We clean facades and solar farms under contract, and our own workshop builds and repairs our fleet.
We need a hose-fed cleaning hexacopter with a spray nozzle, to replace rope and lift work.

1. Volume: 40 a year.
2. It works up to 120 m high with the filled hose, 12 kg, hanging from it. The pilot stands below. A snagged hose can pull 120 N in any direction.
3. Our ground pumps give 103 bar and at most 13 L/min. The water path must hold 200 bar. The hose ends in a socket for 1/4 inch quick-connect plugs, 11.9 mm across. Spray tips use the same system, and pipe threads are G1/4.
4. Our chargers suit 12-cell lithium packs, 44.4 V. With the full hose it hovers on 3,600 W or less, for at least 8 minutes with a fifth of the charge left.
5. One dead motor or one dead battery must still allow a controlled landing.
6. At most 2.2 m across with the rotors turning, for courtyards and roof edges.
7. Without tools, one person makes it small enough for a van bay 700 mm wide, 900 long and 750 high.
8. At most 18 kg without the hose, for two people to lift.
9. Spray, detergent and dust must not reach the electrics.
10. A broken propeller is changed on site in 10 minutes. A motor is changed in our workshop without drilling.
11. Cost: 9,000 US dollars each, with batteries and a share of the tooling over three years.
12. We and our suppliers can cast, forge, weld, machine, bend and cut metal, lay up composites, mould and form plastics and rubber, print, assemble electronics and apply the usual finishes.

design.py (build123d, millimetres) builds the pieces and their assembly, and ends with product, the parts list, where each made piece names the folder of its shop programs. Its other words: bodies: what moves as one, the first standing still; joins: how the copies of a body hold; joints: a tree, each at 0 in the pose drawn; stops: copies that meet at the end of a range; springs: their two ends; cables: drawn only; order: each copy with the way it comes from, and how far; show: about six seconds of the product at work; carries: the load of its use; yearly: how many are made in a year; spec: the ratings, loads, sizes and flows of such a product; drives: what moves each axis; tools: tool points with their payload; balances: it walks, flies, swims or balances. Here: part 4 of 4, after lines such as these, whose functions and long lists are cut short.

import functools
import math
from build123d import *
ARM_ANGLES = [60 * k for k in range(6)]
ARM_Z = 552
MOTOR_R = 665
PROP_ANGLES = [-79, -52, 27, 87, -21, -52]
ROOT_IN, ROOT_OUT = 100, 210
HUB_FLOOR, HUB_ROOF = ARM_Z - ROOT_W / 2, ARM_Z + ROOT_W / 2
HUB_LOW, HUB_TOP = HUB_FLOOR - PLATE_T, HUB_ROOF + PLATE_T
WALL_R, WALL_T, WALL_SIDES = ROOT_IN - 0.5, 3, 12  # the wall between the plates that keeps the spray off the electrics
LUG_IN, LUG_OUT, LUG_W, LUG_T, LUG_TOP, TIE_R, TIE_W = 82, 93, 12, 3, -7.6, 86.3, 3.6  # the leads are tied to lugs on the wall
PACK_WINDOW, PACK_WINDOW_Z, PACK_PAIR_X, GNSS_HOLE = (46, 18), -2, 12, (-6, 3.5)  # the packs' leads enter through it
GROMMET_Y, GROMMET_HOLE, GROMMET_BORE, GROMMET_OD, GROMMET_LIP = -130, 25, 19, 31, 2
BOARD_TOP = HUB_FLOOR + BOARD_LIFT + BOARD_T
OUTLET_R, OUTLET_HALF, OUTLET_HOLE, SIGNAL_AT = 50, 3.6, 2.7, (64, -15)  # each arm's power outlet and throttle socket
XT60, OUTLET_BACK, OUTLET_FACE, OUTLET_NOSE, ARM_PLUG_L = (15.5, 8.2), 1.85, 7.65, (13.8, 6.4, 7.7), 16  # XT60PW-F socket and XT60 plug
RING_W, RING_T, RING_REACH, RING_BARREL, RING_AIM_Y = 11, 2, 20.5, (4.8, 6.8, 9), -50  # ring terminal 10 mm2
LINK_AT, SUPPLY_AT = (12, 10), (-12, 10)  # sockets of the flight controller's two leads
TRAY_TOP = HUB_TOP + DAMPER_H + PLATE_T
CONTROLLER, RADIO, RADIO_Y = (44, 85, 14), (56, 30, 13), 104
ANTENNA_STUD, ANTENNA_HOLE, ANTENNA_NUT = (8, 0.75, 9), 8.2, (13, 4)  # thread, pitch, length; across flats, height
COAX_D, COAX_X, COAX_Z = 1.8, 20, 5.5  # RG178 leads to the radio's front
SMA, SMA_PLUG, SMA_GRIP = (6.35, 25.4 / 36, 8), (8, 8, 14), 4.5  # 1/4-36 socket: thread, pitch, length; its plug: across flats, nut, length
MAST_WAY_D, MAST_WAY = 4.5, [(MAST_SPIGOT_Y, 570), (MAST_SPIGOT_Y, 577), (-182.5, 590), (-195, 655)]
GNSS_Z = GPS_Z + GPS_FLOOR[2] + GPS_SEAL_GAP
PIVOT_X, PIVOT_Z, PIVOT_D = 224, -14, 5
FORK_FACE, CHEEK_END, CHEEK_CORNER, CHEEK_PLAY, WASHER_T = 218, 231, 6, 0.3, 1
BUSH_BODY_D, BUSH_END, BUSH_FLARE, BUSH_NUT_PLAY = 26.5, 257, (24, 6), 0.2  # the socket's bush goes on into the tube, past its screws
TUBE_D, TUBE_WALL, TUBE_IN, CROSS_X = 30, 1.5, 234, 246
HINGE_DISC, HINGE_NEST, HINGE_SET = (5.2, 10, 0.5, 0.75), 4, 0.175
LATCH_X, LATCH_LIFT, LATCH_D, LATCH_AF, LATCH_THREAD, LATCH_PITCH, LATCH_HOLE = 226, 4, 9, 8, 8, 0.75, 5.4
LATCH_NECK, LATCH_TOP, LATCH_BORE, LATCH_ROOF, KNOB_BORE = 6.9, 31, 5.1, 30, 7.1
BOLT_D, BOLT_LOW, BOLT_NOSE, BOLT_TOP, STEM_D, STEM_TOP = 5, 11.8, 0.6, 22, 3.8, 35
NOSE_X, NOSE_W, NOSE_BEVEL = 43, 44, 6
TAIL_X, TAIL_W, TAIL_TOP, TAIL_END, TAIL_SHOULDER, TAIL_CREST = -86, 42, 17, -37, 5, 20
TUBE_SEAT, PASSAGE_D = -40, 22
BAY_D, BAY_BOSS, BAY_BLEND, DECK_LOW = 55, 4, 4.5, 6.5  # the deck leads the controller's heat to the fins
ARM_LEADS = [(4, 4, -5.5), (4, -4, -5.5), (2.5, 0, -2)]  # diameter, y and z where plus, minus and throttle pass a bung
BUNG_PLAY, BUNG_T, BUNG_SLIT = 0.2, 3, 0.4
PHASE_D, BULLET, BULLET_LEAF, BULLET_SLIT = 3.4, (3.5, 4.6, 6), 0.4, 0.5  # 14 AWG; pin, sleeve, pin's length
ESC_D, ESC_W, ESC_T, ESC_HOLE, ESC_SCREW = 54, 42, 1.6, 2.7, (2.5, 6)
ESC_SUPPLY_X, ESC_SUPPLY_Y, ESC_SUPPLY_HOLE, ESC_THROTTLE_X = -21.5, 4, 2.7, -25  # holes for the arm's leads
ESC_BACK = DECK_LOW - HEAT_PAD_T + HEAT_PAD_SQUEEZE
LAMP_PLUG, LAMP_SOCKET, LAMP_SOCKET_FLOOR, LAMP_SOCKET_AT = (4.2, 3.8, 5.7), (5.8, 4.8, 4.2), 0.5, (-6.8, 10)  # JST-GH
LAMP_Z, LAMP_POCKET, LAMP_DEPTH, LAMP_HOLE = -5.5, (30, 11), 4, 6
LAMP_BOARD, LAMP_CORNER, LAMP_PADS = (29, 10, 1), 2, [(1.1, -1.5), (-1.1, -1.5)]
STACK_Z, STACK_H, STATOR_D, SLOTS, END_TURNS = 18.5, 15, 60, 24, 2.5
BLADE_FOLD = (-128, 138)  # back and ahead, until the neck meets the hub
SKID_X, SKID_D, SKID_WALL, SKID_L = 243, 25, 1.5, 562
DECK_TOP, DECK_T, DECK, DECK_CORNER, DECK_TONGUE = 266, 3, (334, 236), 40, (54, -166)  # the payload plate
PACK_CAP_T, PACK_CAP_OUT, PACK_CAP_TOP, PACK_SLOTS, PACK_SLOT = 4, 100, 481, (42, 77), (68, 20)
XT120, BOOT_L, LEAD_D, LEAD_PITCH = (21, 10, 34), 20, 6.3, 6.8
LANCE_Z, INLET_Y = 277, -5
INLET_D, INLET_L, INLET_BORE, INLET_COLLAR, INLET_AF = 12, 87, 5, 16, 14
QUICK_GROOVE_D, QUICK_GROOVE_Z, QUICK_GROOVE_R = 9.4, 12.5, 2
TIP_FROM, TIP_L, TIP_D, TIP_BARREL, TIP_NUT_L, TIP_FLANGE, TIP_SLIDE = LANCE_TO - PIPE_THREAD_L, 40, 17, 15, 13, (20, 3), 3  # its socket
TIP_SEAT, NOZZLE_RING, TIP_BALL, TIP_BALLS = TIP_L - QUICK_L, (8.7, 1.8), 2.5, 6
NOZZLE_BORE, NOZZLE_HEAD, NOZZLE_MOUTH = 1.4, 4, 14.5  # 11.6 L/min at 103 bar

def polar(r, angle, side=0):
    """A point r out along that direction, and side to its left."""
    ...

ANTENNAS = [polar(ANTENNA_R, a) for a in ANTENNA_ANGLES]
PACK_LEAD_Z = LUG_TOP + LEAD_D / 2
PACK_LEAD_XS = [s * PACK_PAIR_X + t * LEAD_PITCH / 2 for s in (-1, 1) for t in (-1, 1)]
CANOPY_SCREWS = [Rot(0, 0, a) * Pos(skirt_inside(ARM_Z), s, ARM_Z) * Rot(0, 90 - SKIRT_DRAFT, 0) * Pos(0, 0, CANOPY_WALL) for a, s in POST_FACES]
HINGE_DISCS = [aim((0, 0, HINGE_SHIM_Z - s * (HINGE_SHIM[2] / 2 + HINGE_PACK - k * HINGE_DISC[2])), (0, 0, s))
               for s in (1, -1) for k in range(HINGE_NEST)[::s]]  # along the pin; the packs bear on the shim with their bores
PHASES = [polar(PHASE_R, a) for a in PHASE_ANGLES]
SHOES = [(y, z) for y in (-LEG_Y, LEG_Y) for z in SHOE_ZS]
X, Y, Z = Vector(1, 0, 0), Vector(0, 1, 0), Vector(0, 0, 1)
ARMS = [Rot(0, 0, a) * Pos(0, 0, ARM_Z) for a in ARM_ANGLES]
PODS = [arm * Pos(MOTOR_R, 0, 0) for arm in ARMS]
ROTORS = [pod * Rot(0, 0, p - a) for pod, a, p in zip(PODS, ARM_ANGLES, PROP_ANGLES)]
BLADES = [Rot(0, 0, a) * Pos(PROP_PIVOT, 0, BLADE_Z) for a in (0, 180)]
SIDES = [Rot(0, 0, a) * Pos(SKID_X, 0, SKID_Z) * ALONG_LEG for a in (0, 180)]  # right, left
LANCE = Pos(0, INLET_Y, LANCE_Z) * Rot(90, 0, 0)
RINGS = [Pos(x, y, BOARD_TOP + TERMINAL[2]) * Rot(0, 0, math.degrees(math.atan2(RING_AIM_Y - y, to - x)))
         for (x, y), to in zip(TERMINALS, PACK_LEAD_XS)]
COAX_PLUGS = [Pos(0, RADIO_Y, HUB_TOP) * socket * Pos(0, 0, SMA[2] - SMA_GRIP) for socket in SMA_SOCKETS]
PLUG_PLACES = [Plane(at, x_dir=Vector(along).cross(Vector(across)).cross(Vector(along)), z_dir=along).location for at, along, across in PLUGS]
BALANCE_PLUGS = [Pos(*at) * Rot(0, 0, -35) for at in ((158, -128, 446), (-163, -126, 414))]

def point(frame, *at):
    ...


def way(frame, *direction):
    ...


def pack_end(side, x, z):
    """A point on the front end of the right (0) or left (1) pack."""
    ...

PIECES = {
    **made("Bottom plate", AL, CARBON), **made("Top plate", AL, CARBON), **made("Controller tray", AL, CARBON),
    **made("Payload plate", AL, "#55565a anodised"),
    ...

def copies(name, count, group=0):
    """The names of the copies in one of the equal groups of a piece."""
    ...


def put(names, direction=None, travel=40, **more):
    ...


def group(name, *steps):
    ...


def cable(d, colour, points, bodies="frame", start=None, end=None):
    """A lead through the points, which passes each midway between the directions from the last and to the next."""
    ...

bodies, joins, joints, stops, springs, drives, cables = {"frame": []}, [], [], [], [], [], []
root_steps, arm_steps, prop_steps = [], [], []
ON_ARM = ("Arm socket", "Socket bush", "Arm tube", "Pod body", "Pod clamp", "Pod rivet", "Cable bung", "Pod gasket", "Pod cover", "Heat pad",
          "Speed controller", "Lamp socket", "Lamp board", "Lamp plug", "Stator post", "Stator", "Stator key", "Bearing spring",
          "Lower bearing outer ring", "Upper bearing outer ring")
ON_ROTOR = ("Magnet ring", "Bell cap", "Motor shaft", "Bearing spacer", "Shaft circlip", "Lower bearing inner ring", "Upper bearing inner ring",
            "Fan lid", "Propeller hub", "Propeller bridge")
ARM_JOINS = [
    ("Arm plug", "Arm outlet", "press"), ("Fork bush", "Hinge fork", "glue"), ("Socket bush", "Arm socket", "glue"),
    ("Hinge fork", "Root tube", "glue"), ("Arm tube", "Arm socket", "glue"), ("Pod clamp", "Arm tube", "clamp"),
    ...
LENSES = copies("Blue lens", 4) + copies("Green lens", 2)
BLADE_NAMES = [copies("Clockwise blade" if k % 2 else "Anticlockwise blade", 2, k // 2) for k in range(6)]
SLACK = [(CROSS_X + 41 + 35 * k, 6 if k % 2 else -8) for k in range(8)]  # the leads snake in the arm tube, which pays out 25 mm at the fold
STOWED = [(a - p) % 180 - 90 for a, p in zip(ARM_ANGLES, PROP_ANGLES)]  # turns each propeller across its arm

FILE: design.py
# Supply rails
#   44.4 V (50.4 V full): two 12S packs in parallel on the distribution board, each through 8 AWG leads and two XT120 plugs, which are the isolator.
#     Hovering takes 35 A without the hose (3,000 rpm), and 80 A with 120 m of it (4,000 rpm, 46 N a rotor); with a motor out, 98 A.
#     The motors' rated torque takes 120 A, the plugs' lasting 60 A a pack (4,600 rpm, 61 N: 1.3 times the laden weight, 2.4 times the bare one).
#     Each speed controller measures its supply on a shunt and limits it to 40 A, its phases to 57 A (3 N m, up to 4,600 rpm) and its speed to 6,000 rpm.
#     Full throttle is that limit, whatever the packs' voltage: 1,780 W in, 1,480 W at the shaft (5,600 rpm, 2.5 N m, 94 N: twice the laden weight).
#     It makes 240 A in all: the plugs' peak of 120 A and 15 C a pack, under the terminals' 150 A. After 10 s the flight controller, which reads
#     the distribution board's shunts, brings it back to 120 A. One pack alone lands it.
#     An arm takes 20 A lasting and 40 A at most, through a 50 A fuse, an XT60 (60 A peak) and a 12 AWG pair; three plugs go on to its stator.
#   5 V, 3 A: converter on the board, to the flight controller's supply lead; the controller feeds the GNSS module through the lead in the mast.
#   12 V, 3 A: converter on the board, to the radio through the controller's harness. 12 V, 0.1 A: each speed controller, to its lamp board.
# Signals: six throttle lines from the flight controller to the board, and on through each arm; current and voltage go back in the supply lead.
#   The radio has a coaxial lead to each of two antennas under the hub.
# The motors have no brakes or encoders. The stop switch is on the transmitter, and cuts all throttle lines.
for k, (arm, pod, rotor) in enumerate(zip(ARMS, PODS, ROTORS)):
    n = k + 1
    out, left = way(arm, 1, 0, 0), way(arm, 0, 1, 0)
    one = lambda *names: [f"{name}-{n}" for name in names]
    some = lambda name, count: copies(name, count, k)
    washers, discs, blade_screws = some("Blade washer", 4), some("Blade spring", 2), some("Blade screw", 2)
    sleeves, hub_bung = some("Blade sleeve", 2), f"Cable bung-{n + 6}"
    hinge_discs = some("Hinge spring", len(HINGE_DISCS))
    spin = -1 if k % 2 else 1
    bodies[f"arm {n}"] = [*one(*ON_ARM), LENSES[k], *some("Pod clamp screw", 4), *some("Cover screw", 2), *some("Motor screw", 4),
                         *some("Controller screw", 4), *some("Phase socket", 3), *some("Phase plug", 3), *some("Arm bolt", 2), *some("Arm nut", 2)]
    bodies[f"latch {n}"] = one("Latch bolt", "Latch knob")
    bodies[f"rotor {n}"] = [*one(*ON_ROTOR), *some("Propeller screw", 4), *washers, *discs, *blade_screws, *sleeves]
    joins += [[*one(a, b), how] for a, b, how in ARM_JOINS] + [[sleeve, f"Root tube-{n}", "glue"] for sleeve in some("Root sleeve", 4)]
    for plug, socket in zip(some("Phase plug", 3), some("Phase socket", 3)):
        joins += [[plug, f"Pod body-{n}", "glue"], [plug, socket, "press"], [socket, f"Speed controller-{n}", "solder"]]
    joins += [[LENSES[k], f"Pod body-{n}", "glue"], [f"Arm outlet-{n}", "Distribution board-1", "solder"], [hub_bung, "Hub wall-1", "glue"],
              [f"Cable tie-{n}", "Hub wall-1", "tie"]]
    joints += [
        {"name": f"latch {n}", "type": "slide", "on": "frame", "moves": f"latch {n}", "at": list(point(arm, LATCH_X, 0, LATCH_TOP)),
         "axis": [0, 0, 1], "range": [0, LATCH_LIFT]},
        {"name": f"fold {n}", "type": "hinge", "on": "frame", "moves": f"arm {n}", "at": list(point(arm, PIVOT_X, 0, PIVOT_Z)), "axis": list(left),
         "range": [0, 90], "after": {f"latch {n}": LATCH_LIFT, f"rotor {n}": spin * STOWED[k]}, "holds_by": one("Latch bolt", "Arm socket")},
        {"name": f"rotor {n}", "type": "hinge", "on": f"arm {n}", "moves": f"rotor {n}", "at": list(point(pod, 0, 0, STACK_Z)), "axis": [0, 0, spin]},
    ]
    for i, blade in enumerate(BLADE_NAMES[k]):
        name = f"blade {n}{'ab'[i]}"
        bodies[name] = [blade]
        joints.append({"name": name, "type": "hinge", "on": f"rotor {n}", "moves": name, "at": list((rotor * BLADES[i]).position),
                       "axis": [0, 0, spin], "range": list(BLADE_FOLD), "holds_by": [washers[2 * i + 1], blade]})
    stops += [{"joint": f"fold {n}", "at": at, "between": one("Arm socket", "Hinge fork")} for at in (0, 90)]
    stops += [{"joint": f"latch {n}", "at": 0, "between": one("Latch knob", "Latch body")},
              {"joint": f"latch {n}", "at": LATCH_LIFT, "between": one("Latch bolt", "Latch body")}]
    springs.append({"copy": f"Latch spring-{n}", "from": ["frame", list(point(arm, LATCH_X, 0, LATCH_ROOF))],
                    "to": [f"latch {n}", list(point(arm, LATCH_X, 0, BOLT_TOP))]})
    # Direct drive: 0.053 N m an ampere, at 30 and 57 A in the phases
    drives.append({"joint": f"rotor {n}", "by": one("Stator", "Magnet ring"), "rated": 1.6, "peak": 3, "speed": 36000, "brake": False})

    board_z, plug_end = BOARD_TOP - ARM_Z, OUTLET_R + OUTLET_FACE + ARM_PLUG_L
    to_throttle = [(*SIGNAL_AT, board_z), (SIGNAL_AT[0] + 1.5, SIGNAL_AT[1] + 2, 0), (71.5, -6, 3.5), (79.5, -1, -2.5), (TIE_R, 0, LUG_TOP + 2.7)]
    for (d, seal_y, seal_z), (colour, y, z) in zip(ARM_LEADS, (("red", 1, 0), ("black", -1, 0), ("white", 0, 3.5))):
        to_board = [(plug_end, y * OUTLET_HALF, board_z + XT60[1] / 2), (TIE_R, seal_y, LUG_TOP + d / 2)] if y else to_throttle
        in_hub = [*to_board, (WALL_R - WALL_T / 2, seal_y, seal_z), (ROOT_IN + 10, seal_y, seal_z), (ROOT_IN + 50, y * 2.5, -6 + z),
                  (171, y * 2.5, -12 + z), (194, y * 2.5, z), (FORK_FACE - 4, y * 2.5, 1 + z)]
        end = ESC_SUPPLY_X if y else ESC_THROTTLE_X
        rise = [(x, seal_y, seal_z + dz) for x, dz in ((end - 9, 0), (end - 2.5, 3.5 if y else 2))]
        in_arm = [(TUBE_IN, y * 2.5, z), (BUSH_END, y * 2.5, z), *[(x, y * 2.5, wave + z) for x, wave in SLACK],
                  (MOTOR_R + TAIL_X, y * 2.5, z - 4), *[(MOTOR_R + TUBE_SEAT + dx, seal_y, seal_z) for dx in (-6, BUNG_T + 2)],
                  *[(MOTOR_R + x, y, z) for x, y, z in (*rise, (end, seal_y, ESC_BACK - ESC_T))]]
        cables.append(cable(d, colour, [point(arm, *p) for p in in_hub + in_arm], ["frame"] * len(in_hub) + [f"arm {n}"] * len(in_arm),
                            out if y else Z, Z))
    for (x, y), colour in zip(PHASES, ("yellow", "blue", "orange")):
        cables.append(cable(PHASE_D, colour, [point(pod, x, y, z) for z in (ESC_BACK + BULLET_LEAF, STACK_Z - END_TURNS)], f"arm {n}"))
    plug_x, plug_y, plug_z = LAMP_SOCKET_AT[0], -LAMP_SOCKET_AT[1], ESC_BACK - ESC_T - LAMP_SOCKET_FLOOR - LAMP_PLUG[2]
    for (y, z), colour in zip(LAMP_PADS, ("red", "black")):
        z, to = z + LAMP_Z, plug_y + 0.6 * y
        lead = [(NOSE_X - LAMP_DEPTH, y, z), (BAY_D / 2 - 2, y, z), (12, y + plug_y / 2, z), (plug_x + 6, to, z), (plug_x, to, plug_z)]
        cables.append(cable(1.2, colour, [point(pod, *p) for p in lead], f"arm {n}", -out, Z))

    root_steps += [
        group(f"root {n}", put(one("Root tube")), put(some("Root sleeve", 4), Z, 50), put(one("Hinge fork"), out, 30),
              put(one("Fork bush"), out, 30), put(some("Fork screw", 2), -Z, 20)),
        put(f"@root {n}", Z, 60)]
    # Each arm comes with its pod wired and shut. Its leads are drawn through the root tube, and plugged in through the hatch.
    arm_steps += [
        group(f"bell {n}", put(one("Bell cap")), put(one("Motor shaft"), Z, 40), put(one("Magnet ring"), -Z, 30)),
        group(f"motor {n}", put(one("Stator post")), put(one("Stator key"), out, 10), put(one("Bearing spring"), -Z, 30),
              put(one("Upper bearing outer ring", "Upper bearing inner ring"), -Z, 30),
              put(one("Bearing spacer"), -Z, 25), put(one("Lower bearing outer ring", "Lower bearing inner ring"), -Z, 15),
              put(one("Stator"), Z, 30), put(f"@bell {n}", Z, 40), put(one("Shaft circlip"), -Z, 8)),
        group(f"cover {n}", put(one("Pod cover")), put(one("Pod gasket"), Z, 20)),
        group(f"controller {n}", put(one("Speed controller")), put(some("Phase socket", 3) + one("Lamp socket"), -Z, 12)),
        group(f"pod {n}", put(one("Pod body")), put(some("Phase plug", 3), Z, 20), put(f"@motor {n}", Z, 20), put(some("Motor screw", 4), -Z, 40),
              put(one("Heat pad"), -Z, 30), put(f"@controller {n}", -Z, 30), put(some("Controller screw", 4), -Z, 30), put(one("Cable bung"), -out, 60),
              put(one("Lamp board"), out, 12), put(one("Lamp plug"), -Z, 25), put(LENSES[k], out, 12), put(f"@cover {n}", -Z, 25),
              put(some("Cover screw", 2), -Z, 15)),
        group(f"bush {n}", put(one("Socket bush")), *[put(nut, s * left, 8) for nut, s in zip(some("Arm nut", 2), (1, -1))]),
        group(f"arm {n}", put(one("Arm socket")), put(f"@bush {n}", out, 45), put(one("Arm tube"), out, 40),
              *[put(screw, s * left, 12) for screw, s in zip(some("Arm bolt", 2), (1, -1))], put(f"@pod {n}", out, 60),
              put(one("Pod rivet"), Z, 15), put(one("Pod clamp"), Z, 25), put(some("Pod clamp screw", 4), Z, 25)),
        group(f"pin {n}", put(one("Hinge pin")), put(one("Hinge key"), Z, 10)),
        put(f"@arm {n}", out, 40), put(some("Hinge washer", 2), -Z, 20), put(f"@pin {n}", left, 60),
        *[put(ring, -left, 15) for ring in hinge_discs[:HINGE_NEST] + one("Hinge shim") + hinge_discs[HINGE_NEST:]],
        put(one("Hinge thrust washer"), -left, 15), put(one("Hinge nut"), -left, 15),
        *[put(screw, s * left, 12) for screw, s in zip(some("Cheek screw", 2), (-1, 1))],
        group(f"latch {n}", put(one("Latch body")), put(one("Latch spring"), -Z, 20), put(one("Latch bolt"), -Z, 28), put(one("Latch knob"), Z, 12)),
        put(f"@latch {n}", Z, 20),
        put(hub_bung, path=[list(out * -3.3), [0, 0, 8], list(out * -23), [0, 0, 40]]),
        put(one("Arm plug"), path=[list(out * 8), [0, 0, 12], list(out * -14), [0, 0, 40]]), put(one("Cable tie"), in_place="tied")]
    # A propeller's two blades are paired within 0.1 g. It is built and balanced to G6.3 on the bench, as is the motor's bell.
    prop_steps += [
        group(f"propeller {n}", put(one("Propeller hub")), put(sleeves, Z, 15), put(washers[::2], Z, 20), put(BLADE_NAMES[k], Z, 30),
              put(washers[1::2], Z, 15), put(discs, Z, 15), put(one("Propeller bridge"), Z, 15), put(blade_screws, Z, 30)),
        put(one("Fan lid"), Z, 15), put(f"@propeller {n}", Z, 15), put(some("Propeller screw", 4), Z, 30)]

# The packs' leads: pack, first plug, extension, second plug, and up through the grommet to the board. Plus and minus lie side by side all the way,
# which leaves 1.6 uT at the compass in a laden hover, for its throttle calibration to take out. Their way in the hub
LEAD_WAYS = [
    ([(158, -122, 424), (122, -127, 404)], [(84, -84, 312), (138, -46, 291), (186, -32, 287), (204, -24, 305), (189, -20, 338)],
     [(78, -46, 438), (46, -78, 474), (14, -122, 496)]),
    ([(-192, -122, 420), (-220, -110, 400)], [(-184, -42, 298), (-152, -35, 280), (-124, -53, 272), (-114, -80, 279)],
     [(-175, -102, 379), (-140, -113, 412), (-86, -112, 463), (-26, -124, 490)]),
]
gear_steps, holder_steps = [], []
for i, side in enumerate(SIDES):
    n, s = i + 1, 1 - 2 * i
    out, up = way(side, 1, 0, 0), way(side, 0, 0, 1)
    some = lambda name, count: copies(name, count, i)
    first, second = PLUG_PLACES[2 * i:2 * i + 2]
    to_plug, extension, to_hub = LEAD_WAYS[i]
    reach = XT120[2] / 2
    for pole, colour in ((1, "red"), (-1, "black")):
        beside = lambda points, shift: [Vector(p) + Vector(shift) * pole for p in points]
        in_boot = lambda end: [point(second, pole * LEAD_PITCH / 2, 0, end * (reach + z)) for z in (0, BOOT_L / 2, BOOT_L)]
        which = (3 if pole > 0 else 2) if s > 0 else (0 if pole > 0 else 1)
        x, ring = PACK_LEAD_XS[which], RINGS[which]
        rise = Vector(s * LEAD_PITCH / 2, GROMMET_Y - pole * LEAD_PITCH / 2, HUB_LOW)
        in_hub = [rise + Vector(s * 2, -1, -16), rise, (0.5 * (rise.X + x), rise.Y + 8 + pole, HUB_FLOOR + 10.5 + 1.5 * pole),
                  *[(x, -r, ARM_Z + PACK_LEAD_Z) for r in (WALL_R + 4, WALL_R - WALL_T, LUG_IN)],
                  (x, RING_AIM_Y - 6, BOARD_TOP + 11.5), point(ring, RING_REACH, 0, RING_BARREL[1] / 2)]
        cables += [
            cable(LEAD_D, colour, [pack_end(i, PACK_SLOTS[0], 417 + pole * LEAD_PITCH / 2), *beside(to_plug, (-2.4 * i, 0, LEAD_PITCH / 2)),
                                   point(first, -4 * pole, 0, -reach)],
                  start=-Y, end=way(first, 0, 0, 1)),
            cable(LEAD_D, colour, [point(first, -4 * pole, 0, reach), *beside(extension, (0, -2.8, -1.9)), *in_boot(-1)[::-1]],
                  start=way(first, 0, 0, 1), end=way(second, 0, 0, 1)),
            cable(LEAD_D, "black" if pole < 0 else "sleeved red", [*in_boot(1), *beside(to_hub, (1.5, -3, -1.5)), *in_hub],
                  start=way(second, 0, 0, 1), end=way(ring, -1, 0, 0))]
    cables.append(cable(3, "sleeved red", [pack_end(i, PACK_SLOTS[0], 463), point(BALANCE_PLUGS[i], 0, 0, 12) + Vector(s * 2, 7, 12),
                                           point(BALANCE_PLUGS[i], 0, 0, 12)], start=-Y, end=-Z))
    for j in (2 * i + 1, 2 * i + 2):
        joins += [[f"Skid tee-{j}", f"Leg-{j}", "clamp"], [f"Skid tee-{j}", f"Skid-{n}", "clamp"], [f"Skid cap-{j}", f"Skid-{n}", "press"],
                  [f"Plate bracket-{j}", f"Leg-{j}", "clamp"], [f"Bracket pin-{j}", f"Leg-{j}", "press"], [f"Pack cap-{j}", f"Battery-{n}", "glue"]]
    joins += [[clamp, f"Leg-{2 * i + 1 + (y * s > 0)}", "clamp"] for clamp, (y, _) in zip(some("Leg clamp", 4), SHOES)]
    # The straps are buckled tight, and opened by hand
    joins += [[strap, f"{name}-{n}", "tie"] for strap in some("Battery strap", 2) for name in ("Battery", "Battery holder")]
    joins.append([f"Battery lamp-{n}", f"Battery-{n}", "glue"])  # it is built into the pack as sold
    joins += [[boot, f"Power plug-{2 * n}", "glue"] for boot in some("Plug boot", 2)]  # shrunk on over their adhesive
    tees, caps, along = some("Skid tee", 2), some("Skid cap", 2), way(side, 0, 1, 0)
    gear_steps.append([
        group(f"gear {n}", put(f"Skid-{n}"), put(tees[0], -Y, SKID_L / 2), put(tees[1], Y, SKID_L / 2), put(caps[0], -along), put(caps[1], along),
              put(some("Leg", 2), up), put(some("Tee screw", 4), out, 25), put(some("Tee nut", 4), -out, 15),
              put(some("Plate bracket", 2), up, 330), put(some("Bracket pin", 2), along, 25),
              put(some("Bracket screw", 4), along, 25), put(some("Bracket nut", 4), -along, 15)),
        put(f"@gear {n}", -up, 320), put(some("Leg bolt", 4), out, 30), put(some("Leg nut", 4), -out, 12)])
    holder_steps += [put(f"Battery holder-{n}", out, 30), put(some("Leg clamp", 4), -out, 20), put(some("Holder screw", 8), out, 30),
                     group(f"pack {n}", put([f"Battery-{n}", f"Battery lamp-{n}"]),
                           *[put(cap, end * along, 15) for cap, end in zip(some("Pack cap", 2), (-1, 1))]),
                     put(f"@pack {n}", out, 90), put(some("Battery strap", 2), in_place="tied"),
                     group(f"plug {n}", put(f"Power plug-{2 * n}"),
                           *[put(boot, way(second, 0, 0, end), 30) for boot, end in zip(some("Plug boot", 2), (1, -1))]),
                     put(f"@plug {n}", -s * X, 80), put([f"Power plug-{2 * n - 1}", f"Balance plug-{n}"], -Y, 150)]

# Leads of the avionics: signals and supply from the board, the radio's lead, the GNSS lead down the mast, and the antennas' leads up the hatch
CONTROLLER_TOP = TRAY_TOP + CONTROLLER[2] - 4
for (x, y), s in ((LINK_AT, 1), (SUPPLY_AT, -1)):
    bow = [(s * (25 + dx), 5.5, CONTROLLER_TOP + dz) for dx, dz in (polar(15, a) for a in range(0, 181, 45))]
    cables.append(cable(4, "black", [(x, y, BOARD_TOP), (s * 24, y - 2, ARM_Z + 10), (s * 36, 6, HUB_TOP + 6), *bow], start=Z, end=-Z))
cables.append(cable(3, "black", [(10, RADIO_Y - 6, HUB_TOP + RADIO[2]), (10, 85, CONTROLLER_TOP + 5), (10, 44, CONTROLLER_TOP + 15),
                                 (10, 27.5, CONTROLLER_TOP)], start=Z, end=-Z))
cables.append(cable(3, "black", [(0, -194.7, GNSS_Z), (0, -184.4, 600), (0, -183.4, 590), (0, -189.4, 578), (0, *MAST_WAY[0]),
                                 (-1, -183, HUB_ROOF - 14), (-3, -162, HUB_ROOF - 16),
                                 *[(GNSS_HOLE[0], -r, ARM_Z + GNSS_HOLE[1]) for r in (WALL_R + 12, WALL_R - WALL_T)], (-9, -82, HUB_ROOF - 13),
                                 (-28, -50, HUB_ROOF - 4), (-34, -24, HUB_TOP + 2), (-36, -16.5, CONTROLLER_TOP + 1),
                                 (-23, -16.5, CONTROLLER_TOP + 14), (-10, -16.5, CONTROLLER_TOP)], end=-Z))
COAX_WAYS = [[(-59, -54, 557), (-54, -25, 566), (-50, 15, 567), (-36, 42, 574), (-22, 58, 579)], [(57, 57, 556), (45, 46, 567), (29, 46, 576), (21, 58, 579)]]
for at, points, plug in zip(ANTENNAS, COAX_WAYS, COAX_PLUGS):
    cables.append(cable(COAX_D, "black", [(*at, HUB_LOW + ANTENNA_STUD[2]), *points, point(plug, 0, 0, SMA_PLUG[2])], start=Z, end=Y))

joins += [["Grommet-1", "Bottom plate-1", "snap"], ["Canopy seal-1", "Top plate-1", "glue"], ["Canopy flange-1", "Canopy-1", "glue"],
          *[[pad, "Payload plate-1", "glue"] for pad in copies("Saddle pad", 3)],
          ["Hub wall-1", "Bottom plate-1", "glue"], ["Wall gasket-1", "Hub wall-1", "glue"], ["Pack bung-1", "Hub wall-1", "glue"],
          *[[tie, "Hub wall-1", "tie"] for tie in copies("Pack tie", 2)],
          *[[terminal, "Distribution board-1", "solder"] for terminal in copies("Pack terminal", 4)],
          *[[damper, plate, "snap"] for damper in copies("Damper", 4) for plate in ("Top plate-1", "Controller tray-1")]]
bodies["sleeve"] = ["Holder sleeve-1"]
joints.append({"name": "sleeve", "type": "slide", "on": "frame", "moves": "sleeve", "at": list(point(LANCE, 0, 0, TIP_FROM + TIP_SEAT)),
               "axis": [0, 1, 0], "range": [0, TIP_SLIDE], "holds_by": ["Holder sleeve-1", "Nozzle holder-1"]})
stops += [{"joint": "sleeve", "at": at, "between": ["Holder sleeve-1", "Nozzle holder-1"]} for at in (0, TIP_SLIDE)]
# The three modules sit on double-sided tape, and peel off for repair
joins += [["Flight controller-1", "Controller tray-1", "glue"], ["Radio-1", "Top plate-1", "glue"], ["GNSS module-1", "GPS mast-1", "glue"]]

order = [
    put("Bottom plate-1"), put("Grommet-1", Z, 15), put(copies("Leg socket", 4), -Z), put(copies("Leg socket screw", 16), Z, 15),
    put(copies("Antenna", 2), -Z, 20), put(copies("Antenna nut", 2), Z, 15),
    group("board", put("Distribution board-1"), put(copies("Arm outlet", 6) + copies("Pack terminal", 4), Z, 15)),
    put(copies("Board spacer", 4), Z), put(copies("Board screw", 4), -Z, 12), put("@board", Z), put(copies("Board screw", 4, 1), Z, 12),
    put("Hub wall-1", Z, 50), put("Wall gasket-1", Z, 15),
    put(copies("Hub standoff", 6) + copies("Canopy post", 4), Z), put(copies("Hub screw", 10), -Z, 15), *root_steps,
    group("top", put("Top plate-1"), put(copies("Damper", 4), Z), put("Membrane vent-1", -Z, 20), put("Vent nut-1", Z, 15)),
    put("@top", Z), put(copies("Root washer", 24), Z, 10), put(copies("Root bolt", 24), Z, 60), put(copies("Root washer", 24, 1), -Z, 15),
    put(copies("Root nut", 24), -Z, 15), put(copies("Hub screw", 10, 1), Z, 15),
    *gear_steps[0],
    group("lance", put("Elbow-1"), put("Lance coupler-1", -Y), put("Lance-1", -Y),
          put(["Nozzle holder-1", "Holder sleeve-1", "Nozzle ring-1", "Nozzle-1"], -Y)),
    group("inlet", put("Inlet nipple-1"), put("Inlet ring-1", Z, 15)),
    group("payload", put("Payload plate-1"), put(copies("Saddle pad", 3), Z), put("@lance", Z), put("@inlet", -Z),
          put(copies("Saddle", 3), Z), put(copies("Saddle screw", 6), Z, 20), put(copies("Saddle nut", 6), -Z, 15)),
    put("@payload", -X, 60), *gear_steps[1], put(copies("Plate screw", 8), Z, 20), put(copies("Plate nut", 8), -Z, 15), *arm_steps,
    put(copies("Ring terminal", 4), Z), put(copies("Terminal screw", 4), Z), put("Pack bung-1", -Y, 70), put(copies("Pack tie", 2), in_place="tied"),
    put("Radio-1", Z), put(copies("Antenna plug", 2), -Y, 10), put("Controller tray-1", Z), put("Flight controller-1", Z), put("Canopy seal-1", Z),
    group("gps", put("GPS mast-1"), put("GPS gasket-1", Z), put("GNSS module-1", Z), put("GPS cover-1", Z), put(copies("GPS screw", 4), -Z, 16)),
    put("@gps", Z), put(copies("Mast screw", 2), Z, 15), put(copies("Mast nut", 2), -Z, 12),
    group("canopy", put("Canopy-1"), put("Canopy flange-1", -Z, 60)),
    put("@canopy", path=[[0, 0, 54], [0, 12, 0], [0, 0, 60]]),  # it comes off with the mast in place
    *[put(f"Canopy {part}-{k}", way(place, 0, 0, 1), 15) for k, place in enumerate(CANOPY_SCREWS, 1) for part in ("washer", "screw")],
    *prop_steps, *holder_steps,
]


def all_six(joint, value):
    return {f"{joint} {k + 1}": value(k) if callable(value) else value for k in range(6)}


def stowed_blades(angle):
    """Both blades of every propeller, swung toward the hub by that angle."""
    toward_hub = lambda k: math.copysign(1, math.sin(math.radians(PROP_ANGLES[k] + STOWED[k] - ARM_ANGLES[k]))) * (-1) ** k
    return {f"blade {k + 1}{side}": s * toward_hub(k) * angle for k in range(6) for side, s in (("a", 1), ("b", -1))}


product = {
    "name": "Hexacopter cleaning drone with spray lance",
    "yearly": 40,
    "pieces": PIECES, "bodies": bodies, "joins": joins, "joints": joints, "stops": stops, "springs": springs, "drives": drives, "cables": cables,
    "order": order,
    "balances": True,
    "tools": [{"on": "Inlet nipple-1", "at": [0, INLET_Y, DECK_TOP - INLET_L], "payload_kg": 12}],  # 120 m of filled hose
    "carries": [{"on": ["Inlet nipple-1"], "newtons": 120}],
    "show": [
        {"light": True, "move": all_six("rotor", 1440), "seconds": 2, "steady": True},
        {"move": all_six("rotor", lambda k: 1800 + STOWED[k] * (-1) ** k), "seconds": 0.8},
        {"move": {**stowed_blades(78), **all_six("latch", LATCH_LIFT)}, "seconds": 0.7},
        {"move": all_six("fold", 90), "seconds": 1.2},
        {"move": all_six("fold", 0), "seconds": 1.2},
        {"move": {**stowed_blades(0), **all_six("latch", 0)}, "seconds": 0.6},
        {"move": all_six("rotor", 2880), "seconds": 1.5, "steady": True},
    ],
    "spec": {
        "grams": 14600,
        "size": [None, None, 680], "volts": 44.4, "watts": 3600,
        "mates": [["Lance-1", "G1/4"]],
        "flows": [{"of": "water", "bar": 103, "in": [0, INLET_Y, DECK_TOP - INLET_L + 3],
                   "out": list(point(LANCE, 0, 0, TIP_FROM + TIP_L - 2.5)), "bore": NOZZLE_BORE}],
        "loads": [{"on": "Nozzle holder-1", "newtons": 36, "way": [0, 1, 0]}, {"in": "Lance-1", "bar": 200},
                  {"on": "Inlet nipple-1", "newtons": 120, "way": [1, 0, 0], "at": [0, INLET_Y, DECK_TOP - INLET_L + QUICK_GROOVE_Z]},  # a snagged hose
                  {"on": "Pod body-1", "newtons": 270, "way": [0, 0, 1]}],
    },
}
